**Kick-off: long-beam take-out robot for injection moulding machines**

Moulders running 120 to 320 t presses want to lift parts and runners out and set them down beyond the clamp end, where conveyors and packing stand. We need a long-beam take-out robot with a product arm and a runner arm. Plan on 300 a year, at a manufacturing cost of €9,000 or less.

**Work**
- Product hand: 5 kg including its tool. Runner hand: 0.5 kg.
- Vertical stroke at least 800 mm. Travel along the press at least 3.2 m.
- Travel, stripping and depth are programmable, the last two for each arm separately. The hands' centre lines can be set from 150 to 650 mm apart along the press.
- The product is turned between upright and flat, 90° apart; no angles between are needed.
- Take-out, from entering the mould to leaving it, within 2 s. Full cycle within 7 s, with set-down 1.2 m from the mould.
- Repeatability 0.1 mm. Three-shift running in warm, oily, dusty air.

**Fitting in**
- Platen: eight M20, at ±50 mm across and ±50 and ±115 mm along the press. The mould's middle plane lies 545 mm to one side of this pattern.
- At most 1,600 mm high above the platen face, and 500 kg. Raised hands, without tools, pass at least 100 mm above that face.
- Tools bolt to four M6 on 62 x 30 mm, and need two vacuum and two gripping circuits.
- Supply: 230 V single phase, 16 A, with 2.7 kW of drives; air at 0.6 MPa.
- Euromap 67 press interface, stop category 1, and a two-channel "mould area free" signal. A held part must not drop in a stop or power cut.

**Means**
We are an ordinary automation builder with machining, sheet-metal, welding and assembly shops. Regular suppliers cover castings, forgings, extrusions, mouldings, formed plastics, coatings, electronics and motion components.

The designer's answer:

**Where the weight hangs**

The robot stands on a 230 mm long bolt pattern and must carry two arms more than 3 m away from it. That sets the structure. I allow 77 kg for the carriage with its electrics and cross arm, 40 and 36 kg for the arms and 5.5 kg of load: about 159 kg moving.

A beam bolted straight onto the foot would overhang about 3.54 m with the carriage at the far end. I carry the pedestal's top forward to 1,095 mm from the foot's middle, which cuts the overhang to 2.60 m. Sag goes with the cube, so this alone divides it by 2.5.

The beam is a 200 x 100 x 8 steel tube with a 45 x 15 bar under each rail, I = 11 x 10⁶ mm⁴. The carriage bends it by 1,560 N x 2,596³ / (3 x 206,000 x 11 x 10⁶) = 4 mm. The same section in aluminium would sag about 12 mm. A full-width 240 x 15 top plate would add some 67 kg, which the 500 kg limit can't spare, so there are only two bars, with a pad under each end stop.

At the foot, carriage and beam together make about 10 kN·m. Tipping about the foot's front edge, that puts about 11 kN on each of the two rearmost M20 screws, well within their preload of about 110 kN at grade 8.8.

**Stripping along the press**

Mould opening and set-down both lie along the press, so the cross arm runs parallel to the beam, carried sideways on a bridge to put the hands in the plane at 545 mm. A cross arm square to the beam would add a sideways stroke that nobody asked for.

Could the traverse do the stripping? A 120 mm move in 0.25 s peaks at 9.5 m/s². For 159 kg that is 1,510 N, just over the traverse's 1,484 N peak. A slower stroke would pass, but one drive can't strip the two arms separately or set the hands' spacing. Each arm therefore gets its own slide. At 45 kg the loaded product arm needs 430 N, and a 400 W drive gives 405 N rated and 811 N peak. The slides share two rails and leave the hands 105 to 768 mm apart between buffers.

For depth, a single column with the 800 mm of stroke asked for would be about 1,216 mm long. Hung as low as the hands' clearance allows, it would end at about 1,600 mm, right on the limit, with no room over it for a cable chain. A two-stage telescope solves this: an 866 mm column moves 450 mm, and an endless belt on it moves the second stage as far again. The highest point is then 1,423 mm, and the raised hands clear the platen by 130 mm, or about 115 mm while the product is being turned.

**One drive, five times**

A 32 mm ball screw over 3.6 m would whirl at roughly 330 rpm, or 0.2 m/s even with a 40 mm lead. A rack costs more over this length. I choose a toothed belt that stands still between two anchors, with two idlers lifting it over the pulley of a travelling motor. Both slides can then work on one belt. All five axes use this layout with 8:1 planetary reducers, which keeps the parts list and the cost down.

- Traverse: 750 W and 192 mm a turn give 594 N rated, 1,484 N peak and 1.92 m/s. My planned cycle of 5.75 s averages 2.5 m/s² (rms), so 159 kg needs about 400 N.
- Product lift: the motor carries the column once and the second stage twice. I allow 12 kg for the column and 11 kg for the loaded stage: (12 + 2 x 11) x 9.81 = 334 N to hold, against 760 N rated. A 0.55 s stroke peaks at 7.3 m/s² on the column and 14.7 at the hand, and needs about 745 N. Setting down, 200 mm in 0.3 s, is harder: 11 and 22 m/s² take about 950 N of the 1,520 N peak.
- Runner lift: about 235 N to hold and 500 N at peak, from a 400 W motor with 405 and 811 N.

The five motors add up to 2.7 kW. Traverse and lifts have spring brakes; the slides lie level and go without.

Guides are 20 mm profile rails throughout. The arms hang to one side of the beam, so the electrics and traverse drive sit on the other. The remaining moment, some 500 N·m over a 210 mm track, leaves about 2 kN on the worst block at rest. Full braking roughly doubles that, still small beside a static rating of some 28 kN. Life isn't shown: with a dynamic rating of some 18 kN, 2 kN alone allows 50 x (18/2)³ = 36,000 km, or about 630 days at the planned cycle's 58 km a day. Braking shortens that, so it has to be worked out, and larger blocks fitted if it falls short.

**Two angles, so no sixth servo**

Only upright and flat are wanted, and the cost aim rules out another servo axis. A 40 mm air cylinder turns a block through a crank that gives it a 20 mm lever at both ends, and air holds it against one of two adjustable bolts. The stops take 40 of its 45 mm stroke, so the piston never ends the motion. Pushing at 0.6 MPa it gives 754 N x 20 mm = 15 N·m. In the fastest lift with the product upright, 5 kg with its centre 60 mm from the tool face needs 5 x 24.5 x 0.1 = 12.3 N·m. The harder set-down stroke is made with the product flat, hanging under the pivot. The rest covers friction and the block's own weight.

**What 300 a year pays for**

Pedestal and beam are weldments of plate, bar and tube. Castings this long would need large patterns. The weldments are stress-relieved before rail seats and joint faces are milled, so those pieces carry stock. One rail lies against a milled datum edge, and the carriage lines up the other.

Columns, second stages and cross arm are 6063 extrusions. One column section serves both arms, so its die makes 600 lengths a year. Slide, drive and carriage plates are milled from 6061 plate. Chain supports and sheet covers are laser-cut and bent. The small end caps are moulded in plain two-plate tools and their screw holes drilled, which saves slides; the large hood is vacuum formed, because a mould that size wouldn't pay.

Motors, reducers, rails, belts, pulleys, chains, valves, the runner gripper and switchgear are bought.

**Getting power to a moving robot**

With a floor cabinet, ten motor and encoder cables would have to follow the carriage. I put the controller on the carriage, so the long chain carries only mains, earth, press, pendant and stop cables and two air hoses. Short chains feed the slides, and another arches over each column; hoses then run down inside the second stage. The valves ride on the slides. They are impulse valves and the air stays on, so grip and suction survive a stop or power cut while the air lasts.

One safety relay stops the drives under power, then removes torque. A second gives "mould area free" from switches on one channel and encoders on the other.

**Building and reaching it again**

Weld and mill the pedestal and beam, and bolt them together on two pins. Lay rails, blocks and stops. Fit carriage plate and bridge, lower in the traverse drive and thread its belt. Add the cross arm, then the slides and telescopes built on the bench, then hands, electrics, chains and covers. The traverse motor comes out through the end of the bridge, behind a screwed cover, once the control box is unscrewed and raised about 5 mm.

**Check against the brief**

- Payloads, 5 and 0.5 kg: met on drive force. The product's centre must stay within 60 mm of the tool face at full lift speed; farther out, the lift must be slowed. A stop at the lift's full force would swing the product off its stop bolt for a moment, so with the product upright the controller brakes the lift at no more than the planned stroke's 14.7 m/s² at the hand. From that stroke's 2.6 m/s this takes 0.18 s, well within the 0.5 s before torque is removed.
- Keeping the product upright in a power cut: missed. The spring brake and the shorted motor then stop the lift together, without that limit, and the wrist's 15 N·m holds 5 kg only up to about 15 / (5 x 0.1) - 9.8 = 20 m/s² at the hand, less friction and the block's own weight. How hard the two brake, and which stronger wrist or gentler stop answers it, has to be worked out; the model doesn't have it.
- Vertical stroke: met, 900 mm. Travel: met, 3.58 m from home to the far buffer, with the programmed limit a little short of it.
- Programmable motions: met, five servo axes. Hand spacing: met, 105 to 768 mm. Turn: met, 90°.
- Take-out: planned at 1.7 s; to be tested. Cycle: planned at 5.75 s with set-down 1.36 m away; to be tested.
- Repeatability and three-shift life: to be tested, once the guides' life is worked out. Ball guides, steel-cord drive belts, absolute encoders and sealed bearings serve them.
- Oily, dusty air: missed at the control box, whose fan moves air through open slots. It needs filters, or a closed box with a cooler.
- Platen pattern, 545 mm plane and tool face: met.
- Height: met, 1,423 mm. Hand clearance: met, 130 mm at rest and about 115 mm in mid-turn.
- Mass: budget 405 kg; a fuller tally of parts may reach 462 kg. Both are under 500 kg; to be weighed.
- Tool circuits: met, two vacuum and two gripping.
- Supply: 2.7 kW of drives behind a 16 A breaker; air at 0.6 MPa. With the 24 V supply, 2,820 W / 230 V = 12.3 A before losses and power factor, so the cycle's mains current has to be worked out.
- Euromap 67, stop category 1, area signal and holding the part: provided; to be tested. Whether the plant's air outlasts a power cut must be asked of the buyer; if not, a reservoir with a check valve is needed.
- Cost: not costed; parts and shop hours must be priced against the €9,000 before release. Shared drives, one column section, an air wrist and no large castings or moulds serve it.

Two trade-offs remain. The beam's 4 mm of sag grows to an estimated 6 mm with the pedestal's give. It repeats, so far set-down points are taught in place and approached gently. And at full speed the carriage holds ½ x 159 x 1.92² = 293 J. Switch strips therefore begin about 240 mm before each buffer: peak braking needs about 200 mm, plus something for the rotors. Over the strips, speed is held to 1.3 m/s, or 134 J. But a torn belt or a failed drive would still bring the full 293 J. I allow 25 J more for the rotor, and the drive's push adds 1,484 N x 0.05 m = 74 J: 392 J in all, about twice what a 200 J polyurethane block takes. Each end stop therefore holds a hydraulic buffer for 600 J, with 50 mm of stroke, between two nuts. At 80% of an even force it pushes back with about 10 kN, 55 mm above the stop's foot, which puts about 9 kN on each of the stop's two M12 screws, well within their preload of about 38 kN. The stops and belt anchors stand far enough out for the idlers to clear the belt clamps by 3 mm at the end of that stroke; 25 mm nearer, they would strike after 28 mm. Such a hit still slows the carriage at about 60 m/s², and at the home end it can push the guide blocks' end seals about 3 mm past the rails, so rails, seals and arms must be checked afterwards. Rails set 5 mm nearer the home end would keep the seals on; that isn't in the model yet. In such a hit the product arm pushes with 45 x 60 = 2,700 N and the runner arm with about 2,200 N, each against its slide drive's 811 N, so their runs into the slides' buffers are still to be calculated.

design.py (build123d, millimetres) builds the pieces and their assembly, and ends with product, the parts list, where each made piece names the folder of its shop programs. Part 1 of 5:

FILE: design.py
"""Long-beam take-out robot for presses of 120 to 320 t: five servo axes, a product arm with an air wrist, and a runner arm."""

import math
from collections import defaultdict, namedtuple
from contextlib import contextmanager
from functools import cache
from itertools import pairwise

from build123d import *


X, Y, Z = Vector(1, 0, 0), Vector(0, 1, 0), Vector(0, 0, 1)
CUT = Mode.SUBTRACT


def grid(us, vs):
    return [(u, v) for u in us for v in vs]


def pair(half, middle=0):
    return (middle - half, middle + half)


# ---------------------------------------------------------------- standard sizes
PITCH = {3: 0.5, 4: 0.7, 5: 0.8, 6: 1, 8: 1.25, 10: 1.5, 12: 1.75}  # ISO metric coarse
TAP_DRILL = {3: 2.5, 4: 3.3, 5: 4.2, 6: 5, 8: 6.8, 10: 8.5, 12: 10.2}
CLEAR = {3: 3.4, 4: 4.5, 5: 5.5, 6: 6.6, 8: 9, 10: 11, 12: 13.5}  # ISO 273, medium
SINK = {4: 7.5, 5: 9.5, 6: 11, 8: 15, 12: 20}  # counterbores for ISO 4762
CAP_HEAD = {3: (5.5, 2.5), 4: (7, 3), 5: (8.5, 4), 6: (10, 5), 8: (13, 6), 10: (16, 8), 12: (18, 10)}  # across, key
BUTTON_HEAD = {4: (7.6, 2.2, 2.5), 5: (9.5, 2.75, 3)}  # across, high, key
RAIL_W, RAIL_H, RAIL_PITCH, RAIL_END, RAIL_SEAT = 20, 17.5, 60, 20, 9  # HGR20 profile rail
RAIL_PLAY, SEAT_STOCK = 0.5, 0.4  # beside a rail, away from its datum edge; what the last cut takes off a steel seat
BLOCK_W, BLOCK_H, BLOCK_L = 44, 30, 77.5  # HGH20CA guide block
BLOCK_HOLES = grid(pair(18), pair(16))  # along, across
BEARING_BORE, BEARING_D, BEARING_W, BEARING_PRESS = 12, 28, 8, 0.015  # 6001-2RS, in an M7 seat
Pin = namedtuple("Pin", "head high shank length")
BEAM_PIN, ARM_PIN, CHEEK_PIN = Pin(12, 10, 6, 9), Pin(8, 10, 6, 9), Pin(6, 7, 4, 6)  # DIN 6321 locating pins: of each pair, one is round and one a diamond
PIN_PRESS, DOWEL_PRESS, DOWEL_PLAY, SPIGOT_PLAY, LEAD_IN = 0.02, 0.03, 0.02, 0.04, 0.5
SHEET_PLAY = 0.5  # on each side, between bent and coated channels that nest
BUFFER, STANDOFF_D, STUD_D = 20, 4.2, 4
INSERT_D, INSERT_L, INSERT_FLANGE = 5.6, 4.5, 1.5
SWITCH_W, SWITCH_L, SWITCH_HOLES, SWITCH_GAP = 18, 38, (22, 33), 2  # it switches on steel up to 4 away
BARREL_D, BARREL_L, BARREL_NUT = 12, 70, (18, 6)  # an M12 x 1 switch, and its thin nuts
DOG_HOLES, DOG_REACH, DOG_W = (0, 18), 73, 30
COVER_T, BRACKET_T, CHAIN_T = 1.5, 3, 4

# ---------------------------------------------------------------- belt drives
Gear = namedtuple("Gear", "size length spigot circle screw shaft reach key bore motor_spigot motor_circle motor_screw motor_shaft")
GEAR_60 = Gear(60, 100, 40, 52, 5, 14, 35, 5, 36, 50, 70, 4, 14)  # the PLE060 mounting, and a 60 mm motor flange
GEAR_80 = Gear(80, 130, 60, 70, 6, 20, 40, 6, 42, 70, 90, 5, 19)  # the PLE080 mounting, and an 80 mm motor flange
Teeth = namedtuple("Teeth", "count pitch outside depth radius back idler")  # HTD: the belt's tooth and back, and the radius of the idlers that run on its back
TEETH_8M, TEETH_5M = Teeth(24, 8, 59.7, 3.4, 2.6, 2.2, 40), Teeth(30, 5, 46.6, 2.1, 1.5, 1.5, 30)
TEETH_DOUBLING = TEETH_5M._replace(count=26, outside=40.2)
GROOVE_PLAY, TIP_R, CORD_Z = 0.25, 0.4, 0.6  # CORD_Z: from a 5M belt's tooth roots to its cords
RATIO, MOTOR_RPM, TOP_RPM, EFFICIENCY = 8, 3000, 4800, 0.95
MOTOR_FLANGE_T, MOTOR_CAP, PLUG_H = 10, 45, 10
HUB_D, HUB_Z, HUB_SCREW_X, HUB_SEAT = 44, (6, 22), 14, 5  # the reducer's slit input hub, from the motor's face
BELT_W = 25
DRIVE_T, SPACER_T, WHEEL_W = 16, 3, 32
BELT_OUT = SPACER_T + WHEEL_W / 2  # from the drive plate's face to the belt's middle
IDLER_RIM, IDLER_RIM_W, IDLER_BORE, IDLER_SHOULDER = 2, 2.5, 24, 30
BELT_SQUEEZE = 0.2  # the anchors' screws pull the belt taut against the idlers, and the clamps press it into the anchors
IDLER_RISE = {teeth: teeth.back - BELT_SQUEEZE + teeth.idler for teeth in (TEETH_8M, TEETH_5M)}  # from the belt's tooth roots to an idler's axis
IDLER_STACK = IDLER_SHOULDER + 0.5  # longer than the pin's shoulder: its head clamps inner rings, sleeve and spacer
SLEEVE_D, SLEEVE_BORE, SLEEVE_L, SPACER_FOOT = 17, BEARING_BORE + 0.1, IDLER_STACK - SPACER_T - 2 * BEARING_W, 24
SHAFT_COLLAR, PULLEY_SINK, PULLEY_SINK_D, WASHER_D, WASHER_T = 5, 10, 29, 28, 3
ANCHOR_L, ANCHOR_W, ANCHOR_T, CLAMP_T, ANCHOR_PULL = 60, 50, 14, 8, pair(9)
ANCHOR_HOLES = grid((9, 23, 37, 51), pair(19))
ANCHOR_BOSS = (22, 29, 6)  # under a 5M anchor's clamp; it takes the tension screws in line with the belt's cords
BELT_START = {TEETH_8M: 0, TEETH_5M: ANCHOR_BOSS[0] + 1}  # from an anchor's tail
ANCHOR_GAP, LIFT_GAP, JAM_NUT = 10, 8, 3  # the anchor is drawn into this gap to tension the belt, and thin nuts lock its screws
ANCHOR_SLOTS, SLOT_WASHER_T = grid((ANCHOR_L / 2,), pair(32)), 1.6  # a traverse anchor is screwed down once its belt is taut

# ---------------------------------------------------------------- pedestal, from the middle of its foot
FOOT_W, FOOT_L, FOOT_T = 180, 300, 20
FOOT_HOLES = grid(pair(50), (*pair(115), *pair(50)))  # M20 cap screws to the platen
SIDE_T, SIDE_LAND, SIDE_TOP = 8, 9, 346  # foot and top stand out past the sides, as a land for the outer fillets
SIDE_X = FOOT_W / 2 - SIDE_LAND - SIDE_T
SIDE_OUTLINE = [(85, SIDE_TOP), (-1085, SIDE_TOP), (-1070, 288, 40), (-185, 92, 60), (-145, FOOT_T), (140, FOOT_T)]
SIDE_EYES = [(-690, 305), (-315, 305)]
RIBS = {"Front rib": (-950, 264), "Middle rib": (-490, 162), "Foot rib": (-4, FOOT_T)}  # front face, lower edge
SEAT_Y, SEAT_T, PAD_T = (-1095, 90), 10, 12
WELD_STOCK, PAD_STOCK = 5, 3  # milled off after welding: from foot, top and rail bars, and from the beam's pad
SEAT_ROWS, SEAT_BAND, SEAT_WINDOW_W = (-1030, -720, -330, -115, 50), 90, 110
SEAT_BOLTS = grid(pair(50), SEAT_ROWS)
SEAT_DOWELS = [(0, -1010), (0, 45)]
FILTER_Y, FILTER_Z = -780, 325
FILTER_HOLES = [(y, FILTER_Z) for y in pair(32, FILTER_Y)]

# ---------------------------------------------------------------- beam
BEAM_W, BEAM_H, BEAM_Y = 200, 100, (-4060, 185)
BEAM_WALL, BEAM_R = 8, 12
BEAM_Z = SIDE_TOP + SEAT_T + PAD_T
TOP_W, TOP_T, TOP_Y = 240, 15, (-4025, 150)
BAR_W, DATUM_RIB = 45, (10, 3)  # the beam's top is a bar under each rail and a pad under each stop
TOP_Z = BEAM_Z + BEAM_H + TOP_T
BEAM_RAIL_X, BEAM_RAIL_Y, BEAM_RAIL_L, BEAM_RAIL_Z = pair(105), -3925, 4000, TOP_Z - SEAT_STOCK
BAR_MIDDLE, DATUM_X = sum(TOP_Y) / 2, BEAM_RAIL_X[1] - RAIL_W / 2
CAP_WALL, CAP_LAP, CAP_PLAY, CAP_SCREW_IN = 3, 25, 0.6, 12
CAP_SEAT = CAP_PLAY + CAP_WALL - 0.14  # the drafted face, under a screw's head
Cap = namedtuple("Cap", "wide high length lean nose_r edge_r")  # over a section wide x high
FRONT_CAP, REAR_CAP = Cap(BEAM_W, BEAM_H, 141, 18, 26, 8), Cap(BEAM_W, BEAM_H, 45, 0, 16, 8)
CAP_SCREWS_X = pair(60)
STOP_W, STOP_L, STOP_H, STOP_BASE, STOP_LEAN, STOP_RIB = 96, 46, 80, 25, 13, 48
STOP_FACES, STOP_PAD_REACH = (-3900, 103), 75  # so far out that the idlers clear the belt's clamps when a buffer is pushed in
STOP_SCREWS, STOP_GRIP, STOP_DOWEL, STOP_DOWEL_AT = grid(pair(34), (-14,)), 22, 10, (0, -35)
BEAM_BELT_Z = TOP_Z + 23
FLAG_Y, FLAG_L, FLAG_X, FLAG_TOP, FLAG_HOLES = (-1435, -715), 250, -137, 546, grid((-113,), pair(90))
STRIP_X, STRIP_W, STRIP_WALL = pair(60), 20, 2  # between the rails: on the left the set-down zone, on the right home and the far end
ZONE_STRIP_Y, LIMIT_DOG_Y, LIMIT_DOG_L = (-3800, -1880), (-3800, -420), 280  # each dog begins a braking distance before its stop
LAMP_Y, LAMP_BASE, LAMP_BASE_T, LAMP_D, LAMP_H = -3020, 100, 18, 66, 83
LAMP_BASE_HOLES, LAMP_HOLES = grid(pair(40), pair(40)), grid((0,), pair(38))
LAMP_LEAD_Y, LAMP_LEAD_Z, BEAM_EARTH_Y = -1180, 22, -1145
LEAD_HOLE, BUSH_WALL = 16, 2
WAYS = {"Long chain": (76, 28), "Product": (36, 28), "Runner": (40, 36), "Shelf": (244, 32)}  # the carriage's openings for cables
WAY_R = 10
TRAY_X, TRAY_Y, TRAY_Z, TRAY_T, TRAY_LIP = (-255, -125), (-4035, -2485, -935), 300, 2, 18
HANGER_Y = [-3885 + 560 * k for k in range(6)]
HANGER_W, HANGER_T, HANGER_TOP, HANGER_HOLES = 30, 5, 445, (392, 430)
TERMINAL_AT, TERMINAL_SIZE, TERMINAL_HOLES, SOCKET_D = (-192, -1015), (110, 140, 100), grid(pair(42), pair(45)), 50

# ---------------------------------------------------------------- carriage
CARRIAGE_Y, CARRIAGE_L = -110, 280
CARRIAGE_BLOCKS, RISER_T = pair(95), 15 + SEAT_STOCK
PLATE_X, PLATE_L, PLATE_T = (-128, 381), CARRIAGE_L - 2, 20
PLATE_Z = BEAM_RAIL_Z + BLOCK_H + RISER_T
BUMPER_D, BUMPER_L, BUMPER_PROUD, BUMPER_STROKE, BUMPER_BUTTON, BUMPER_NUT = 33, 110, 12, 50, (25, 8), (41, 8)  # the hydraulic buffers in the end stops, M33 x 1.5
BUMPER_REACH, BUMPER_Z = BUMPER_PROUD + BUMPER_STROKE + BUMPER_BUTTON[1], PLATE_Z + PLATE_T / 2  # they meet the carriage plate's ends
BARREL_AT = grid(STRIP_X, (-70,))
BRIDGE_X, BRIDGE_T, BRIDGE_Z, BRIDGE_TOP = (-358, PLATE_X[1]), 4, PLATE_Z + PLATE_T, 630
BRIDGE_SCREWS = grid((-65, 60, 180, 340), pair(110))
BRIDGE_PLUGS, TIE_MOUNT_AT = grid((-84, 104), (574,)), (128, 564)
TAB_X, TAB_TOP = (-340, 48), 662
NECK_X, NECK_TOP, MOUNT_T, MOUNT_STOCK = 70, 690, 14, 1
WINDOW_X, WINDOW_L, IDLER_WINDOW_L = (-BELT_OUT - DRIVE_T, 28), 180, 220
TRAVERSE_PULLEY_Z, TRAVERSE_IDLERS = 594, pair(61)
TRAVERSE_FEET, TRAVERSE_FOOT_H = pair(102), 20
SHELF_Z, SHELF_T, SHELF_SCREWS = 645, 4, [(-290, 573), (-112, 573), (-60, 564)]
SERVICE_FOOT, SERVICE_SCREWS = 26, grid((BRIDGE_X[0] + 18,), pair(90))
BOX_X, BOX_TOP, BOX_R, BOX_RETURN = (-362, 68), 890, 14, 40
BOX_SCREWS, BOX_SLOT, BOX_NOTCH = grid((-324, -177, -30), (649,)), 16, (28, 22, 20)
HOOD_TOP, HOOD_SKIRT, HOOD_LEAN, HOOD_T, HOOD_PLAY = 971, 22, 44, 3, 0.5
HOOD_SCREWS, HOOD_SCREW_Z = pair(45), 880
LEDGE, LEDGE_PLAY = (4, 200, 12), 0.2  # inside each end of the box; with its screws out, the hood's skirt sinks so far onto it
FAN_AT, FAN_HOLES = (-55, 790), grid(pair(35.75), pair(35.75))  # 80 mm fan
CONTROLLER_AT, CONTROLLER_SIZE, CONTROLLER_HOLES, FOOT_PLATE_T = (-185, -55), (270, 140, 190), grid(pair(142), pair(50)), 4
CONTROLLER_PLUGS, PLUG_ROWS = [-108 + 36 * k for k in range(7)], {"power": 160, "encoder": 115, "signal": 75}
CONTROLLER_EARTH = (CONTROLLER_SIZE[0] / 2, -55, 60)
BOARD_AT, BOARD_SIZE, BOARD_T, BOARD_HOLES, STANDOFF_L = (-195, -162), (250, 68), 1.6, grid((-120, 0, 120), pair(29)), 12
BOARD_PLUGS = {"supply": (-105, -27), "fan": (-91, -27), "switches": (-68, -27), "safety": (-30, -27), "press": (48, -27), "beam": (95, -27), "controller": (-75, 26)}
DIN_AT, DIN_L, DIN_HOLES = (12, -110), 252, grid((0,), pair(110))
RESISTOR_AT, RESISTOR_SIZE, RESISTOR_HOLES, RESISTOR_WAY_X = (-185, 820), (280, 80, 50), grid(pair(120), pair(25)), 0  # outside, on the box's back
SHELF_EARTH, BRIDGE_EARTH, BOX_EARTH = (-45, -195), (-322, -180), (45, 800)
LUG_T, LUG_L = 0.8, 16
SHELF_WAY, ZONE_LEAD_AT = (-183, -214), (-204, -180)
ZONE_SWITCH_X, ZONE_SWITCH_Y = FLAG_X - SWITCH_GAP, pair(65)
SHOE_Y, SHOE_T = (-350, -200), 5

# ---------------------------------------------------------------- cross arm and arms
# An arm's pieces are measured from its datum: x from the column's middle, y from its front face, z from the cross arm's middle.
COLUMN_X, ARM_Z, PRODUCT_Y, RUNNER_Y = 555, 625, -575, 222
ARM_X, ARM_H, ARM_Y = (-160, -90), 140, (-930, 400)
ARM_RAIL_Z, ARM_RAIL_Y, ARM_RAIL_L = pair(43), -880, 1240
ARM_BACK_T, ARM_FACE_T, ARM_WALL = 8, 10, 5
ARM_RIB_X, ARM_RIB_Z = ARM_X[1] + 2, (ARM_RAIL_Z[0] + RAIL_W / 2 + RAIL_PLAY, ARM_RAIL_Z[1] - RAIL_W / 2)  # between the rails; the upper rail rests on it
ARM_BOLTS, ARM_DOWELS = grid((-110, 0, 110), pair(18)), grid(pair(55), (0,))
ARM_PORTS = grid((ARM_X[0] + 8, ARM_X[1] - 8), pair(62))
ARM_CAP, ARM_CAP_SCREWS_Z = Cap(ARM_RIB_X - ARM_X[0], ARM_H, 130, 12, 12, 7), pair(35)
END_FACES, END_T, END_X, END_Z, END_SCREWS, END_DOWELS = (-885, 385), 15, -42, (-65, 118), pair(48), pair(16)
KICK_BUFFER = (-52.5, 29)
KICK_DOG_X, KICK_DOG_Y = -135, (-670, 177)
SLIDE_X = pair(7.5, KICK_BUFFER[0])
SLIDE_Y, SLIDE_Z, SLIDE_BLOCKS = (-138.5, 135), (-113, 112), (-5, 90)
CREASE_Z, CHIN_ANGLE = 15, 14  # the lower half of the slide's front leans back
SLIDE_COVER_SCREWS = (79, -81)
KICK_SWITCH = (45, -ARM_H / 2 - BRACKET_T - SWITCH_GAP)
BLOCK_PLATE_Y, LIFT_BLOCKS = (-50, -30), (-65, 165)
BLOCK_PLATE_LEFT, BLOCK_PLATE_RIGHT, LIFT_PLATE_PINS = (-95, 0, 95), (-100, 55, 200), (25, 170)
HOUSING, HOUSING_PLAY, DECK_STEP = 3, 0.15, 2  # the block plate stands in a groove of the slide plate, against the flank toward the column, and the slide plate in a step of the deck
LIFT_BUFFER, LIFT_DOG_Z = (-9, -40), 84
LIFT_PLATE_X, LIFT_PLATE_BACK = (21, 21 + DRIVE_T), -32
LIFT_PULLEY, LIFT_IDLERS, LIFT_BELT_Y = (-96, 160), (-10, 125), -18
LIFT_BELT_X = LIFT_PLATE_X[1] + BELT_OUT
PILLARS, PILLAR_L, COVER_SCREW_Z = grid((-97,), (-37, 54, 202)), 75, 145
SLIDE_COVER_X, SLIDE_COVER_Z, SLIDE_COVER_BACK = (-105, LIFT_PLATE_X[1] + PILLAR_L + COVER_T), (-116, 217), -8
DECK_X, DECK_Y, DECK_Z, DECK_SCREWS = (-218, SLIDE_X[1]), (-48, 125), SLIDE_Z[1] + DRIVE_T, (-18, 45, 110)
KICK_PULLEY, KICK_IDLERS, KICK_BELT_X = (-147, 15), pair(50, 15), -81
KICK_BELT_Z = SLIDE_Z[1] - BELT_OUT
VALVE_COVER_X, VALVE_COVER_BACK, VALVE_COVER_TOP = -66, 62, 266
DECK_EDGE_SCREWS = {1: (-8, 40), -1: (32, 57)}  # for the product arm's valve cover, and the runner's chain arm
MANIFOLD_AT, EJECTORS_AT, AIR_L, AIR_HOLES = (-201, -2), ((-94, 12), (-78, 12)), 52, grid((0,), pair(32))
COLUMN_W, COLUMN_D, COLUMN_Z, COLUMN_VOID = 60, 40, (-182, 684), (36, 22)
COLUMN_PORTS, COLUMN_END_T = grid(pair(24), pair(12.5, COLUMN_D / 2)), 12
LAND_W, LAND_H = 28, 2  # each rail's seat is milled into a land of the extrusion
LIFT_RAIL_L, LIFT_STROKE, OVERRUN = 820, 450, 2  # the buffers stand so far beyond the working stroke
BLOCK_PLATE_FOOT, BLOCK_PLATE_TOP = COLUMN_Z[0] + BUFFER + OVERRUN, COLUMN_Z[1] - BUFFER - OVERRUN - LIFT_STROKE
LIFT_RAIL_Z = sum(COLUMN_Z) / 2 - LIFT_RAIL_L / 2
DOUBLING_CENTRES = 815
DOUBLING_Z, DOUBLING_W, DOUBLING_T, DOUBLING_PLAY = pair(DOUBLING_CENTRES / 2, sum(COLUMN_Z) / 2), 16, TEETH_DOUBLING.back, 0.5
DOUBLING_X, DOUBLING_Y = COLUMN_W / 2 + BELT_OUT + 2, COLUMN_D / 2 - DOUBLING_PLAY
DOUBLING_R = TEETH_DOUBLING.outside / 2 + DOUBLING_PLAY + DOUBLING_T  # to the belt's back
DOUBLING_SHIFT, TENSION_BLOCK, TENSION_REACH = 1.5, (30, 20, 31), 21  # each pin moves so far either way
DOG_H, SLIDE_DOG_Z, STAGE_DOG_Z, STRIP_T = 40, -65, 500, 8
DOG_SCREWS, STRIP_HOLES, SLIDE_DOG_SCREW_Y, STAGE_DOG_SCREW_Y = pair(10), grid(pair(13), pair(10)), -42, 84
SLIDE_DOG_X, STAGE_DOG_X = 85, 44
ANCHOR_SPACER = (30, 15, 30)
TALL_X, TALL_Y, TALL_SCREWS = (23, 110), 98, (38, 72)
STAGE_X, STAGE_W, STAGE_Z, STAGE_BLOCKS, STAGE_VOID = -10, 45, (-237, 635), (425, 575), (24, 37)
STAGE_Y = COLUMN_D + BLOCK_H + STAGE_W / 2
STAGE_PORTS, STAGE_OUTLET_Z, STAGE_OUTLET_D = grid(pair(17), pair(17)), -208, 24
COUPLING_Z, COUPLING_SIZE, COUPLING_HOLES = -185, (44, 26, 14), grid(pair(17), (0,))
HORN_Z, HORN_SCREWS = (610, 798), grid(pair(10, STAGE_Y), (622,))
POST_TOP, POST_HOLES, POST_WAY_Z = 413, [(-173, 87), (-173, 107), (-120, 86)], 162
STAGE_FOOT, FLANGE_SCREWS, HOSE_WAY, HOSE_WAY_W = (96, 56, 12), grid(pair(39), pair(20)), 40, 18
WRIST_FLANGE_T, GRIPPER_FLANGE_T, GRIPPER_FLANGE_W = 14, 23, 104
FLANGE_Z = STAGE_Z[0] - STAGE_FOOT[2]
CYLINDER_W, CYLINDER_L, CYLINDER_BORE, CYLINDER_STROKE, CYLINDER_HOLES = 50, 126, 40, 45, grid(pair(18), pair(18))
CYLINDER_Z, CYLINDER_PORTS = FLANGE_Z - WRIST_FLANGE_T, (-107, -120)
STOP_PLATE_Z = (-140, -CYLINDER_L)
CHEEK_T, CHEEK_SCREWS = 6, grid(pair(15), (-27, -57))
CHEEK_PINS, STOP_PLATE_SCREW = grid(pair(17), (sum(STOP_PLATE_Z) / 2,)), (6, sum(STOP_PLATE_Z) / 2)
CRANK, PIVOT_PIN, CRANK_PIN, BUSH_D, ROLLER_D = 20, 10, 8, 12, 14  # the stops are met with stroke to spare at both ends of the cylinder
FLIP_TOP, FLIP_BACK = 20, CRANK + 12  # the flip block's faces that meet the stops
WristStop = namedtuple("WristStop", "x y z length")  # a bolt's head, from the pivot
WRIST_STOPS, HEX_HEAD = {0: WristStop(0, -21, FLIP_TOP, 40), 90: WristStop(17.5, 17, FLIP_BACK, 25)}, 4
PIVOT = (-CRANK, -192)  # from the middle of the cylinder's top
ROD_END, ROD_THREAD, YOKE_TOP, YOKE_W = -179, 17, -185, 20
TOOL_FACE, TOOL_PLATE, TOOL_PORT = 40, (80, 48, 12), (13, 9.5)
TOOL_HOLES, TOOL_PLATE_SCREWS = grid(pair(31), pair(15)), grid(pair(17.5), pair(11))
GRIPPER_W, GRIPPER_L, GRIPPER_HOLES, GRIPPER_PORTS = 36, 131, grid(pair(12), pair(12)), (-42, -67)
JAW_PIVOT, JAW_L = (10, -121), 64
GRIPPER_BORE, GRIPPER_PISTON_Z, GRIPPER_STROKE, JAW_PIN = 32, (-57, -47), 3, 3
JAW_TEETH, JAW_TOOTH = 5, (2, 0.8)  # pitch and depth
JAW_OPEN = math.degrees(math.atan(GRIPPER_STROKE / JAW_PIVOT[0]))

# ---------------------------------------------------------------- cable chains
Link = namedtuple("Link", "pitch high wide wall pin end screw holes")
WIDE_LINK, SMALL_LINK = Link(80, 54, 100, 5, 14, 70, 5, ((52, -25), (52, 25))), Link(40, 38, 38, 3, 8, 45, 4, ((33, -7), (33, 7)))
FIXED_PROUD, MOVING_PROUD, END_FLOOR = 1, 3, 6
LONG_CHAIN_X, LONG_CHAIN_Y = -195, (-2290, -380)  # the fixed pin, the moving pin
SMALL_CHAIN_R = 60
PRODUCT_CHAIN_X, PRODUCT_CHAIN_Y, PRODUCT_TRAY_Y, PRODUCT_TRAY_SCREWS = -188, (-455, -633), (-860, -400), (-820, -630, -440)
PRODUCT_WAY, RUNNER_WAY_Y = (353, 595), -207  # where the arms' leads leave the bridge
RUNNER_CHAIN_X, RUNNER_CHAIN_Y, RUNNER_TRAY_Y = -291, (-130, 200), (-185, 260)
LIFT_CHAIN_Z = (236, 685)
FIXED_RISE, MOVING_RISE = SMALL_LINK.high / 2 + FIXED_PROUD, SMALL_LINK.high / 2 + MOVING_PROUD
CHAIN_SPAN = FIXED_RISE + 2 * SMALL_CHAIN_R + MOVING_RISE  # between the faces that a small chain's ends are screwed to
PRODUCT_TRAY_Z = SLIDE_Z[1] - CHAIN_SPAN
RUNNER_TRAY_Z = NECK_TOP - ARM_Z + CHAIN_T
POST_X = STAGE_X + STAGE_W / 2 - CHAIN_SPAN


def end_holes(link, middle, pin, way):
    """The screws of a chain's end that reaches from its pin toward way, as (across, along)."""
    return [(middle + across, pin + way * along) for along, across in link.holes]


# ================================================================ features
def prism(axis, corners, start, end, mode=Mode.ADD):
    """Extrudes an outline along x, y or z. A corner is (u, v), or (u, v, radius), on the other two axes."""
    start, end = sorted((start, end))
    plane = {"x": Plane.YZ.offset(start), "y": Plane.XZ.offset(-end), "z": Plane.XY.offset(start)}[axis]
    with BuildSketch(plane) as outline:
        Polygon(*[c[:2] for c in corners], align=None)
        for u, v, radius in [c for c in corners if len(c) == 3 and c[2]]:
            fillet(outline.vertices().sort_by_distance((u, v, 0))[0], radius)
    extrude(outline.sketch, end - start, dir=plane.z_dir, mode=mode)


def rectangle(us, vs, radius=0):
    return [(us[0], vs[0], radius), (us[1], vs[0], radius), (us[1], vs[1], radius), (us[0], vs[1], radius)]


def block(xs, ys, zs, mode=Mode.ADD):
    prism("z", rectangle(xs, ys), *zs, mode)


def on(axis, level, points):
    """Points (u, v) on the plane at that level of an axis."""
    return [Vector({"x": (level, u, v), "y": (u, level, v), "z": (u, v, level)}[axis]) for u, v in points]


def moved(points, by):
    return [(u + by[0], v + by[1]) for u, v in points]


def rounds(points, way, d, length, mode=Mode.ADD):
    with Locations(*[Plane(origin=p, z_dir=way) for p in points]):
        Cylinder(d / 2, length, align=(Align.CENTER, Align.CENTER, Align.MIN), mode=mode)


def drill(points, way, d, depth):
    rounds(points, way, d, depth, CUT)


def lead_in(points, way, d):
    with Locations(*[Plane(origin=p, z_dir=way) for p in points]):
        Cone(d / 2 + LEAD_IN, d / 2, LEAD_IN, align=(Align.CENTER, Align.CENTER, Align.MIN), mode=CUT)


def ream(points, way, d, depth, both=False):
    """Fitting holes, with a lead-in at the mouth or at both ends."""
    drill(points, way, d, depth)
    lead_in(points, way, d)
    if both:
        lead_in([p + way * depth for p in points], -way, d)


def clear(points, way, m, depth, sink=0):
    """Clearance holes, counterbored so deep."""
    drill(points, way, CLEAR[m], depth)
    if sink:
        drill(points, way, SINK[m], sink)


def thread(points, way, m, depth):
    """Holes that are tapped over their whole depth."""
    drill(points, way, m, depth)


def tap(points, way, m, depth):
    """Blind tapped holes: the drill goes three pitches deeper than the thread."""
    drill(points, way, m, depth)
    drill(points, way, TAP_DRILL[m], depth + 3 * PITCH[m])


def folded(path, t, r=None):
    """The section of a bent sheet: one face follows path, and the metal lies on its left."""
    r = r or t
    points = [Vector(*p) for p in path]
    lefts = [Z.cross(b - a).normalized() for a, b in pairwise(points)]
    near, far = [], []
    for p, before, after in zip(points, lefts[:1] + lefts, lefts + lefts[-1:]):
        turn = before.cross(after).Z
        radii = (0, 0) if abs(turn) < 1e-9 else (r + t, r) if turn > 0 else (r, r + t)
        q = p + (before + after) * (t / (1 + before.dot(after)))
        near.append((p.X, p.Y, radii[0]))
        far.append((q.X, q.Y, radii[1]))
    return near + far[::-1]


def polar(centre, radius, angle):
    return (centre[0] + radius * math.cos(angle), centre[1] + radius * math.sin(angle))


def bolt_circle(d, centre=(0, 0)):
    return [polar(centre, d / 2, math.radians(45 + 90 * k)) for k in range(4)]


def rail_holes(length, start=0):
    return [start + RAIL_END + RAIL_PITCH * k for k in range((length - RAIL_END) // RAIL_PITCH + 1)]


def drive_seat(gear, centre, axis, back, out, idlers):
    """A drive plate's holes: the reducer stands on the face at back, and pulley and idlers on the other."""
    face = back + DRIVE_T * sum(out)
    drill(on(axis, back, [centre]), out, gear.bore, DRIVE_T)
    ream(on(axis, back, [centre]), out, gear.spigot + SPIGOT_PLAY, 4)
    clear(on(axis, face, bolt_circle(gear.circle, centre)), -out, gear.screw, DRIVE_T, gear.screw + 0.5)
    thread(on(axis, back, idlers), out, 10, DRIVE_T)


def turned(profile, mode=Mode.ADD):
    """Revolves corners (radius, z) about z."""
    with BuildSketch(Plane.XZ) as half:
        Polygon(*profile, align=None)
    revolve(half.sketch, Axis.Z, mode=mode)


def hexagon(across, z0, z1, mode=Mode.ADD):
    prism("z", [polar((0, 0), across / math.sqrt(3), k * math.pi / 3) for k in range(6)], z0, z1, mode)


# ================================================================ pedestal and beam
@cache
def make_foot():
    with BuildPart() as part:
        prism("z", rectangle(pair(FOOT_W / 2), pair(FOOT_L / 2), 3), 0, FOOT_T)
        drill(on("z", 0, FOOT_HOLES), Z, 22, FOOT_T)
    return part.part


@cache
def make_pedestal_side(filter_holes=False):
    with BuildPart() as part:
        prism("x", SIDE_OUTLINE, 0, SIDE_T)
        drill(on("x", 0, SIDE_EYES), X, 35, SIDE_T)
        if filter_holes:
            thread(on("x", 0, FILTER_HOLES), X, 5, SIDE_T)
    return part.part


@cache
def make_rib(name):
    with BuildPart() as part:
        block(pair(SIDE_X), (0, SIDE_T), (RIBS[name][1], SIDE_TOP))
    return part.part


def seat_windows(thick):
    for front_row, back_row in pairwise(SEAT_ROWS):
        prism("z", rectangle(pair(SEAT_WINDOW_W / 2), (front_row + SEAT_BAND / 2, back_row - SEAT_BAND / 2), 20), 0, thick, CUT)


@cache
def make_pedestal_top():
    with BuildPart() as part:
        prism("z", rectangle(pair(FOOT_W / 2), SEAT_Y, 3), 0, SEAT_T)
        seat_windows(SEAT_T)
        clear(on("z", 0, SEAT_BOLTS), Z, 12, SEAT_T)
        ream(on("z", SEAT_T, SEAT_DOWELS), -Z, BEAM_PIN.shank - PIN_PRESS, SEAT_T)
    return part.part


@cache
def make_beam_pad():
    with BuildPart() as part:
        prism("z", rectangle(pair(FOOT_W / 2), SEAT_Y, 3), 0, PAD_T)
        seat_windows(PAD_T)
        thread(on("z", 0, SEAT_BOLTS), Z, 12, PAD_T)
        ream(on("z", 0, SEAT_DOWELS), Z, BEAM_PIN.head + DOWEL_PLAY, PAD_T)
    return part.part


CAP_SCREWS = grid(CAP_SCREWS_X, (BEAM_Y[0] + CAP_SCREW_IN, BEAM_Y[1] - CAP_SCREW_IN))


@cache
def make_beam_tube():
    with BuildPart() as part:
        prism("y", rectangle(pair(BEAM_W / 2), (0, BEAM_H), BEAM_R), *BEAM_Y)
        prism("y", rectangle(pair(BEAM_W / 2 - BEAM_WALL), (BEAM_WALL, BEAM_H - BEAM_WALL), BEAM_R - BEAM_WALL), *BEAM_Y, CUT)
        drill(on("z", 0, SEAT_BOLTS), Z, CLEAR[12], BEAM_WALL)
        thread(on("z", 0, CAP_SCREWS + moved(LAMP_BASE_HOLES, (0, LAMP_Y))), Z, 4, BEAM_WALL)
        thread(on("z", BEAM_H, CAP_SCREWS), -Z, 4, BEAM_WALL)
        drill(on("z", 0, [(0, LAMP_Y)]), Z, LEAD_HOLE, BEAM_WALL)
        thread(on("x", -BEAM_W / 2, [(y, z - BEAM_Z) for y, z in grid(HANGER_Y, HANGER_HOLES)] + [(BEAM_EARTH_Y, LAMP_LEAD_Z)]), X, 4, BEAM_WALL)
        drill(on("x", -BEAM_W / 2, [(LAMP_LEAD_Y, LAMP_LEAD_Z)]), X, LEAD_HOLE, BEAM_WALL)
    return part.part


FLAG_SCREWS = [p for y in FLAG_Y for p in moved(FLAG_HOLES, (0, y))]
DATUM_RIB_Y = (BEAM_RAIL_Y - BAR_MIDDLE, BEAM_RAIL_Y + BEAM_RAIL_L - BAR_MIDDLE)


def rail_bar_seat(side):
    """Across the beam, the band that is finished and stays bare. On the right it begins at the datum rib."""
    return sorted((side * (DATUM_X - RAIL_PLAY * (side < 0)), side * TOP_W / 2))


@cache
def make_rail_bar(side):
    """From the middle of its length. The right rail is pushed against a datum rib; the left rail is lined up from the right by the carriage"""
    ys = [y - BAR_MIDDLE for y in TOP_Y]
    with BuildPart() as part:
        block((side * (TOP_W / 2 - BAR_W), side * TOP_W / 2), ys, (-TOP_T, 0))
        block(rail_bar_seat(side), ys, (-SEAT_STOCK, 0), CUT)
        thread(on("z", -SEAT_STOCK, grid((side * BEAM_RAIL_X[1],), rail_holes(BEAM_RAIL_L, BEAM_RAIL_Y - BAR_MIDDLE))), -Z, 5, TOP_T)
        if side < 0:
            tap(on("z", -TOP_T, moved(FLAG_SCREWS, (0, -BAR_MIDDLE))), Z, 4, 9)
        else:
            block((DATUM_X - DATUM_RIB[0], DATUM_X), DATUM_RIB_Y, (0, DATUM_RIB[1]))
    return part.part


def at_stop(rear, points):
    """Points (x, y) that are measured from a stop's face toward the beam's middle."""
    return [(x, STOP_FACES[rear] + (-y if rear else y)) for x, y in points]


ANCHOR_SCREWS = [(across, ANCHOR_GAP + along) for along, across in ANCHOR_SLOTS]


@cache
def make_stop_pad(rear):
    with BuildPart() as part:
        block(pair(TOP_W / 2 - BAR_W), (TOP_Y[rear], at_stop(rear, [(0, STOP_PAD_REACH)])[0][1]), (-TOP_T, 0))
        thread(on("z", 0, at_stop(rear, STOP_SCREWS)), -Z, 12, TOP_T)
        thread(on("z", 0, at_stop(rear, ANCHOR_SCREWS)), -Z, 6, TOP_T)
        ream(on("z", 0, at_stop(rear, [STOP_DOWEL_AT])), -Z, STOP_DOWEL - DOWEL_PRESS, TOP_T)
    return part.part


@cache
def make_switch_strip(length):
    """A box section under the carriage's barrel switches"""
    with BuildPart() as part:
        prism("y", rectangle(pair(STRIP_W / 2), (-TOP_T, 0), 1.5 * STRIP_WALL), 0, length)
        prism("y", rectangle(pair(STRIP_W / 2 - STRIP_WALL), (STRIP_WALL - TOP_T, -STRIP_WALL), 0.5 * STRIP_WALL), 0, length, CUT)
    return part.part


def cap_form(cap, wall):
    """A cap's hollow, or with its wall its outside. It opens toward -z, is drafted on all sides, and its end leans back toward -y."""
    wide, high, slope = cap.wide + 2 * (CAP_PLAY + wall), cap.high + 2 * (CAP_PLAY + wall), math.tan(math.radians(cap.lean))
    middle = cap.length - (CAP_WALL - wall) * math.hypot(1, slope) - slope * cap.high / 2
    with BuildPart() as body:
        with BuildSketch():
            Rectangle(wide, high)
        extrude(amount=2 * cap.length, taper=1)
        prism("x", [(-high, -1), (-high, middle - slope * high), (high, middle + slope * high), (high, -1)], -wide, wide, Mode.INTERSECT)
        fillet([e for e in body.edges() if abs(e.center().X) > wide / 2 - 5 and e.bounding_box().min.Z > 1], cap.nose_r + wall)
        fillet([e for e in body.edges() if abs(e.center().Y) > high / 2 - 5 and e.bounding_box().max.Z > 1], cap.edge_r + wall)
    return body.part


def cap_shell(cap):
    add(cap_form(cap, CAP_WALL))
    add(cap_form(cap, 0), mode=CUT)


def cap_panel(cap, panel, field, grooves=()):
    """A raised panel on the cap's end, with a sunken name field and short grooves."""
    face = Plane(origin=(0, 0, cap.length - math.tan(math.radians(cap.lean)) * cap.high / 2)).rotated((cap.lean, 0, 0))
    with BuildSketch(face.offset(-1)) as raised:
        RectangleRounded(*panel, 5)
    extrude(raised.sketch, 2.2, dir=Z)
    with BuildSketch(face.offset(0.1)) as sunken:
        with Locations(field[2:]):
            RectangleRounded(*field[:2], 7)
        for x, y, length in grooves:
            with Locations((x, y)):
                SlotOverall(length, 3, rotation=90)
    extrude(sunken.sketch, 5, dir=Z, mode=CUT)


def cap_screw_holes():
    for way in (Y, -Y):
        drill([way * (BEAM_H / 2) + Vector(x, 0, CAP_LAP - CAP_SCREW_IN) for x in CAP_SCREWS_X], way, CLEAR[4], 2 * CAP_WALL)


@cache
def make_front_cap(drilled=True):
    with BuildPart() as part:
        cap_shell(FRONT_CAP)
        cap_panel(FRONT_CAP, (124, 80), (98, 36, 0, 4), [(x, y, length) for x in (-30, 0, 30) for y, length in ((-27, 17), (32, 8))])
        if drilled:
            cap_screw_holes()
    return part.part


@cache
def make_rear_cap(drilled=True):
    with BuildPart() as part:
        cap_shell(REAR_CAP)
        if drilled:
            cap_screw_holes()
    return part.part


@cache
def make_stop_block():
    """The face toward the carriage is y = 0; the hydraulic buffer passes through it, between two nuts."""
    with BuildPart() as part:
        block(pair(STOP_W / 2), (-STOP_L, 0), (0, STOP_H))
        for side in (1, -1):
            prism("x", [(-STOP_L, STOP_BASE), (STOP_LEAN - STOP_L, STOP_H), (-STOP_L, STOP_H)], side * STOP_RIB / 2, side * STOP_W / 2, CUT)
        clear(on("z", STOP_H, STOP_SCREWS), -Z, 12, STOP_H, STOP_H - STOP_GRIP)
        ream(on("z", 0, [STOP_DOWEL_AT]), Z, STOP_DOWEL + DOWEL_PLAY, 12)
        tap(on("y", 0, grid(ANCHOR_PULL, ((BEAM_BELT_Z - TOP_Z) / 2,))), -Y, 6, 22)
        drill(on("y", 0, [(0, BUMPER_Z - TOP_Z)]), -Y, BUMPER_D + 0.5, STOP_L)
    return part.part


@cache
def make_flag():
    with BuildPart() as part:
        prism("y", folded([(FLAG_X, FLAG_TOP - TOP_Z), (FLAG_X, -TOP_T - BRACKET_T), (-106, -TOP_T - BRACKET_T)], BRACKET_T), *pair(FLAG_L / 2))
        clear(on("z", -TOP_T, FLAG_HOLES), -Z, 4, BRACKET_T)
    return part.part


@cache
def make_lamp_base():
    with BuildPart() as part:
        prism("z", rectangle(pair(LAMP_BASE / 2), pair(LAMP_BASE / 2), 3), -LAMP_BASE_T, 0)
        clear(on("z", -LAMP_BASE_T, LAMP_BASE_HOLES), Z, 4, LAMP_BASE_T, 6)
        thread(on("z", 0, LAMP_HOLES), -Z, 4, LAMP_BASE_T)
        drill([(0, 0, 0)], -Z, LEAD_HOLE + 6, LAMP_BASE_T)
    return part.part


@cache
def make_tray_hanger():
    under = TRAY_Z - TRAY_T
    with BuildPart() as part:
        prism("y", folded([(-BEAM_W / 2, HANGER_TOP), (-BEAM_W / 2, under - HANGER_T), (TRAY_X[0] + 10, under - HANGER_T)][::-1], HANGER_T), *pair(HANGER_W / 2))
        clear(on("x", -BEAM_W / 2, grid((0,), HANGER_HOLES)), -X, 4, HANGER_T)
    return part.part


LONG_FIXED_HOLES = end_holes(WIDE_LINK, LONG_CHAIN_X, LONG_CHAIN_Y[0], 1)
LONG_MOVING_HOLES = end_holes(WIDE_LINK, LONG_CHAIN_X, LONG_CHAIN_Y[1], 1)


@cache
def make_chain_tray(rear):
    """In two lengths, which the brake takes"""
    with BuildPart() as part:
        path = [(TRAY_X[0], TRAY_LIP - TRAY_T), (TRAY_X[0], -TRAY_T), (TRAY_X[1], -TRAY_T), (TRAY_X[1], TRAY_LIP - TRAY_T)]
        prism("y", folded(path, TRAY_T), *TRAY_Y[rear:rear + 2])
        if rear:
            clear(on("z", 0, LONG_FIXED_HOLES + moved(TERMINAL_HOLES, TERMINAL_AT)), -Z, 5, TRAY_T)
            drill(on("z", 0, [TERMINAL_AT]), -Z, SOCKET_D + 2, TRAY_T)
    return part.part


# ================================================================ belts, pulleys and idlers
def groove_width(teeth):
    return 2 * teeth.radius + GROOVE_PLAY


def held_teeth(teeth):
    """Where the belt's teeth lie in an anchor, from its tail."""
    start = BELT_START[teeth]
    count = (ANCHOR_L - start) // teeth.pitch
    return [(start + ANCHOR_L - (count - 1) * teeth.pitch) / 2 + k * teeth.pitch for k in range(count)]


def anchor_face(teeth, thick):
    """The belt lies along x on z = 0, with its teeth in the grooves."""
    with BuildSketch() as grooves:
        with Locations(grid(held_teeth(teeth), (0,))):
            SlotCenterToCenter(BELT_W, groove_width(teeth), rotation=90)
    extrude(grooves.sketch, -teeth.depth - GROOVE_PLAY / 2, mode=CUT)
    thread(on("z", 0, ANCHOR_HOLES), -Z, 4, thick)


def boss_outline(play=0.0):
    length, half = ANCHOR_BOSS[0] + play, ANCHOR_BOSS[1] / 2 + play
    return [(0, -half), (length, -half, 3.5 + play), (length, half, 3.5 + play), (0, half)]


@cache
def make_traverse_anchor():
    thick = BEAM_BELT_Z - TOP_Z
    with BuildPart() as part:
        block((0, ANCHOR_L), pair(40), (-thick, 0))
        anchor_face(TEETH_8M, thick)
        clear(on("x", ANCHOR_L, grid(ANCHOR_PULL, (-thick / 2,))), -X, 6, ANCHOR_L, 12)
        with BuildSketch() as slots:
            with Locations(ANCHOR_SLOTS):
                SlotCenterToCenter(1.6 * ANCHOR_GAP, CLEAR[6])
        extrude(slots.sketch, -thick, mode=CUT)
    return part.part


@cache
def make_belt_anchor():
    with BuildPart() as part:
        block((0, ANCHOR_L), pair(ANCHOR_W / 2), (-ANCHOR_T, 0))
        prism("z", boss_outline(), 0, ANCHOR_BOSS[2])
        anchor_face(TEETH_5M, ANCHOR_T)
        tap(on("x", 0, grid(ANCHOR_PULL, (CORD_Z,))), X, 6, 17)
    return part.part


@cache
def make_belt_clamp(teeth):
    with BuildPart() as part:
        block((0, ANCHOR_L), pair(ANCHOR_W / 2), (0, CLAMP_T))
        block((0, ANCHOR_L), pair(ANCHOR_BOSS[1] / 2 + GROOVE_PLAY), (0, teeth.back - BELT_SQUEEZE), CUT)
        if BELT_START[teeth]:
            prism("z", boss_outline(GROOVE_PLAY), 0, ANCHOR_BOSS[2] + GROOVE_PLAY, CUT)
        clear(on("z", 0, ANCHOR_HOLES), Z, 4, CLAMP_T)
    return part.part


def toothed(teeth, z0, z1):
    """A pulley's rim, with the round grooves of ISO 13050 H."""
    rim = teeth.outside / 2
    with BuildSketch() as section:
        Circle(rim)
        with PolarLocations(rim, teeth.count):
            SlotOverall(2 * teeth.depth + GROOVE_PLAY, groove_width(teeth), mode=CUT)
        fillet([v for v in section.vertices() if math.hypot(v.X, v.Y) > rim - 0.01], TIP_R)
    extrude(section.sketch.moved(Pos(0, 0, z0)), z1 - z0, dir=Z)


PULLEY_Z = (DRIVE_T + SPACER_T, DRIVE_T + SPACER_T + WHEEL_W)  # from the reducer's face


def pulley_inside(gear):
    bore, floor = gear.shaft / 2 + 0.01, PULLEY_Z[1] - PULLEY_SINK
    return [(PULLEY_SINK_D / 2, PULLEY_Z[1]), (PULLEY_SINK_D / 2, floor), (bore, floor), (bore, SHAFT_COLLAR + 0.5), (bore + 0.5, SHAFT_COLLAR)]


def keyway_top(gear):
    return gear.shaft / 2 + gear.key / 2 - 0.2  # DIN 6885


@cache
def make_drive_pulley(teeth, gear):
    with BuildPart() as part:
        toothed(teeth, *PULLEY_Z)
        rounds([(0, 0, SHAFT_COLLAR)], Z, gear.shaft + 16, PULLEY_Z[0] - SHAFT_COLLAR)
        turned([(0, PULLEY_Z[1]), *pulley_inside(gear), (0, SHAFT_COLLAR)], CUT)
        block((0, keyway_top(gear)), pair(gear.key / 2 + 0.01), (0, PULLEY_Z[1]), CUT)
    return part.part


def bearing_seats():
    """The bore of an idler or a doubling pulley, from its outer end to the end at z = 0."""
    seat, land, outer = (BEARING_D - BEARING_PRESS) / 2, IDLER_BORE / 2, BEARING_W + SLEEVE_L
    return [(seat + 0.5, WHEEL_W), (seat, WHEEL_W - 0.5), (seat, outer), (land, outer), (land, BEARING_W), (seat, BEARING_W), (seat, 0.5), (seat + 0.5, 0)]


def idler_outside(teeth):
    track, rim, low, high = teeth.idler, teeth.idler + IDLER_RIM, IDLER_RIM_W, WHEEL_W - IDLER_RIM_W
    return [(rim - 0.5, 0), (rim, 0.5), (rim, low), (track, low), (track, high), (rim, high), (rim, WHEEL_W - 0.5), (rim - 0.5, WHEEL_W)]


@cache
def make_idler(teeth):
    with BuildPart() as part:
        turned(idler_outside(teeth) + bearing_seats())
    return part.part


@cache
def make_doubling_pulley():
    with BuildPart() as part:
        toothed(TEETH_DOUBLING, 0, WHEEL_W)
        turned([(0, WHEEL_W), *bearing_seats(), (0, 0)], CUT)
    return part.part


@cache
def make_ring(outside, bore, thick):
    with BuildPart() as part:
        rounds([(0, 0, 0)], Z, outside, thick)
        drill([(0, 0, 0)], Z, bore, thick)
    return part.part


def spacer_outside():
    """From the bearing's inner ring down to the wide foot, which takes the belt's pull off the pin's neck."""
    return [(SLEEVE_D / 2, SPACER_T), (SLEEVE_D / 2, SPACER_T - 1), (SPACER_FOOT / 2, SPACER_T - 1), (SPACER_FOOT / 2, 0)]


@cache
def make_bearing_spacer():
    with BuildPart() as part:
        turned([(0, SPACER_T), *spacer_outside(), (0, 0)])
        drill([(0, 0, 0)], Z, SLEEVE_BORE, SPACER_T)
    return part.part


# ================================================================ carriage, from the middle of its length
CARRIAGE_BLOCK_HOLES = [(across, y + along) for y in CARRIAGE_BLOCKS for along, across in BLOCK_HOLES]
TRAVERSE_PLATE_X = (-BELT_OUT - DRIVE_T, -BELT_OUT)
TRAVERSE_SCREWS = grid((sum(TRAVERSE_PLATE_X) / 2,), TRAVERSE_FEET)
TRAVERSE_IDLER_Z = BEAM_BELT_Z + IDLER_RISE[TEETH_8M]
HALF, INSIDE = CARRIAGE_L / 2, CARRIAGE_L / 2 - BRIDGE_T
RUNNER_CHAIN_AT = COLUMN_X + RUNNER_CHAIN_X
PLATE_SINK = 6 + SEAT_STOCK


@cache
def make_riser():
    with BuildPart() as part:
        prism("z", rectangle(pair(BLOCK_W / 2), pair(PLATE_L / 2), 2), 0, RISER_T)
        clear(on("z", 0, CARRIAGE_BLOCK_HOLES), Z, 5, RISER_T)
    return part.part

@cache
def make_carriage_plate():
    """The left edge of its window squares the traverse's drive plate."""
    with BuildPart() as part:
        prism("z", rectangle(PLATE_X, pair(PLATE_L / 2), 3), 0, PLATE_T)
        prism("z", rectangle(WINDOW_X, pair(WINDOW_L / 2), 3), 0, PLATE_T, CUT)
        prism("z", rectangle(pair(WHEEL_W / 2 + 2), pair(IDLER_WINDOW_L / 2), 6), 0, PLATE_T, CUT)
        prism("z", rectangle((165, 345), pair(80), 20), 0, PLATE_T, CUT)
        for x in BEAM_RAIL_X:
            clear(on("z", PLATE_T, moved(CARRIAGE_BLOCK_HOLES, (x, 0))), -Z, 5, PLATE_T, PLATE_SINK)
        thread(on("z", 0, BRIDGE_SCREWS + TRAVERSE_SCREWS), Z, 8, PLATE_T)
        drill(on("z", 0, BARREL_AT), Z, BARREL_D + 0.5, PLATE_T)
    return part.part


@cache
def make_traverse_plate():
    """The drive plate of the traverse: its tongue carries the idlers down to the belt"""
    foot, tongue, shoulder = TRAVERSE_FEET[1] + 14, WINDOW_L / 2 - 10, BRIDGE_Z + TRAVERSE_FOOT_H
    right = [(tongue, TRAVERSE_IDLER_Z - 14, 6), (tongue, BRIDGE_Z, 6), (foot, BRIDGE_Z), (foot, shoulder, 2), (88, shoulder, 6), (46, TRAVERSE_PULLEY_Z + 45, 6)]
    with BuildPart() as part:
        prism("x", right + [(-c[0], *c[1:]) for c in right[::-1]], *TRAVERSE_PLATE_X)
        drive_seat(GEAR_80, (0, TRAVERSE_PULLEY_Z), "x", TRAVERSE_PLATE_X[0], X, grid(TRAVERSE_IDLERS, (TRAVERSE_IDLER_Z,)))
        clear(on("z", shoulder, TRAVERSE_SCREWS), -Z, 8, TRAVERSE_FOOT_H)
    return part.part


ZONE_SWITCH_HOLES = grid([ZONE_SWITCH_X - s for s in SWITCH_HOLES], ZONE_SWITCH_Y)
HUB_KEY_WAY = (TRAVERSE_PLATE_X[0] - GEAR_80.length + sum(HUB_Z) / 2, -HUB_SCREW_X)
LONG_CHAIN_Z = (TRAY_Z + FIXED_PROUD + WIDE_LINK.high / 2, BRIDGE_Z + MOVING_PROUD + WIDE_LINK.high / 2)
FRONT_WAYS = {"Long chain": (LONG_CHAIN_X, LONG_CHAIN_Z[1] + 4), "Product": PRODUCT_WAY}
RUNNER_WAY = (RUNNER_CHAIN_AT, RUNNER_WAY_Y - CARRIAGE_Y)


def opening(size, at=(0, 0), grown=0):
    return rectangle(pair(size[0] / 2 + grown, at[0]), pair(size[1] / 2 + grown, at[1]), WAY_R + grown)


@cache
def make_bridge():
    with BuildPart() as part:
        prism("x", folded([(-HALF, TAB_TOP), (-HALF, BRIDGE_Z), (HALF, BRIDGE_Z), (HALF, TAB_TOP)], BRIDGE_T), *BRIDGE_X)
        for xs in ((BRIDGE_X[0], TAB_X[0]), (TAB_X[1], BRIDGE_X[1])):
            block(xs, pair(HALF), (BRIDGE_TOP, TAB_TOP), CUT)
        prism("z", rectangle((WINDOW_X[0] - 7, WINDOW_X[1]), pair(TRAVERSE_FEET[1] + 17), 5), BRIDGE_Z, BRIDGE_Z + BRIDGE_T, CUT)
        drill(on("z", BRIDGE_Z, BARREL_AT), Z, BARREL_NUT[0] + 8, BRIDGE_T)
        clear(on("z", BRIDGE_Z, BRIDGE_SCREWS), Z, 8, BRIDGE_T)
        clear(on("z", BRIDGE_Z, SERVICE_SCREWS), Z, 4, BRIDGE_T)
        drill(on("z", BRIDGE_Z, [HUB_KEY_WAY]), Z, 10, BRIDGE_T)  # for the key to the traverse motor's hub
        thread(on("z", BRIDGE_Z, in_box([BRIDGE_EARTH])), Z, 4, BRIDGE_T)
        thread(on("z", BRIDGE_Z, ZONE_SWITCH_HOLES), Z, 3, BRIDGE_T)
        drill(on("z", BRIDGE_Z, in_box([ZONE_LEAD_AT])), Z, LEAD_HOLE, BRIDGE_T)
        thread(on("y", -HALF, BOX_SCREWS), Y, 4, CARRIAGE_L)
        clear(on("y", -HALF, SHELF_SCREWS), Y, 4, CARRIAGE_L)
        drill(on("y", -HALF, BRIDGE_PLUGS), Y, 14, BRIDGE_T)
        clear(on("y", -HALF, [TIE_MOUNT_AT]), Y, 4, BRIDGE_T)
        for name, at in FRONT_WAYS.items():
            prism("y", opening(WAYS[name], at), -HALF, -INSIDE, CUT)
    return part.part


RUNNER_FIXED_HOLES = end_holes(SMALL_LINK, RUNNER_CHAIN_AT, RUNNER_CHAIN_Y[0] - CARRIAGE_Y, -1)


@cache
def make_neck():
    with BuildPart() as part:
        low = BRIDGE_TOP - 14
        prism("x", folded([(INSIDE, low), (INSIDE, NECK_TOP), (-INSIDE, NECK_TOP), (-INSIDE, low)], BRIDGE_T, 6), NECK_X, BRIDGE_X[1])
        clear(on("z", NECK_TOP, RUNNER_FIXED_HOLES), -Z, SMALL_LINK.screw, BRIDGE_T)
        drill(on("z", NECK_TOP, [p for p in BRIDGE_SCREWS if p[0] > NECK_X]), -Z, 16, BRIDGE_T)  # for the key
        prism("z", opening(WAYS["Runner"], RUNNER_WAY), NECK_TOP - BRIDGE_T, NECK_TOP, CUT)
    return part.part


@cache
def make_service_cover():
    """Shuts the bridge's end, through which the traverse motor is changed"""
    end, floor, top = BRIDGE_X[0], BRIDGE_Z + BRIDGE_T, BRIDGE_TOP - 0.5
    with BuildPart() as part:
        prism("y", folded([(end, top), (end, floor), (end + SERVICE_FOOT, floor)], BRIDGE_T), *pair(INSIDE - 5))
        block((end, end + BRIDGE_T), pair(INSIDE - 0.5), (floor + 16, top))
        thread(on("z", floor, SERVICE_SCREWS), Z, 4, BRIDGE_T)
    return part.part


@cache
def make_arm_mount():
    """Its face, x = 0, sets the arms plumb: it is milled after welding."""
    with BuildPart() as part:
        prism("x", rectangle(pair(HALF), (BRIDGE_Z - ARM_Z, NECK_TOP - ARM_Z), 4), -MOUNT_T, 0)
        thread(on("x", 0, ARM_BOLTS), -X, 10, MOUNT_T)
        ream(on("x", 0, ARM_DOWELS), -X, ARM_PIN.shank - PIN_PRESS, MOUNT_T)
    return part.part


@cache
def make_chain_shoe():
    with BuildPart() as part:
        prism("z", rectangle(pair(WIDE_LINK.wide / 2, LONG_CHAIN_X), SHOE_Y, 6), -SHOE_T, 0)
        thread(on("z", 0, LONG_MOVING_HOLES), -Z, WIDE_LINK.screw, SHOE_T)
    return part.part


def in_box(points, at=(0, 0)):
    return moved(points, (at[0], at[1] - CARRIAGE_Y))


SHELF_TAPS = in_box(CONTROLLER_HOLES, CONTROLLER_AT) + in_box(DIN_HOLES, DIN_AT) + in_box([SHELF_EARTH])


@cache
def make_shelf():
    """The backplate for the electrics, over the traverse drive"""
    low, half = BRIDGE_Z + 9, INSIDE - SHEET_PLAY
    with BuildPart() as part:
        prism("x", folded([(half, low), (half, SHELF_Z), (-half, SHELF_Z), (-half, low)], SHELF_T), *TAB_X)
        prism("y", rectangle((-260, -125), (low - 10, low + 50), 8), -half, SHELF_T - half, CUT)
        thread(on("y", -half, SHELF_SCREWS), Y, 4, 2 * half)
        thread(on("z", SHELF_Z, SHELF_TAPS), -Z, 4, SHELF_T)
        drill(on("z", SHELF_Z, in_box(BOARD_HOLES, BOARD_AT)), -Z, STANDOFF_D, SHELF_T)
        prism("z", opening(WAYS["Shelf"], *in_box([SHELF_WAY])), SHELF_Z - SHELF_T, SHELF_Z, CUT)
    return part.part


BOX_HALF = HALF + SHEET_PLAY + COVER_T
RESISTOR_WAY = (RESISTOR_WAY_X, RESISTOR_AT[1])
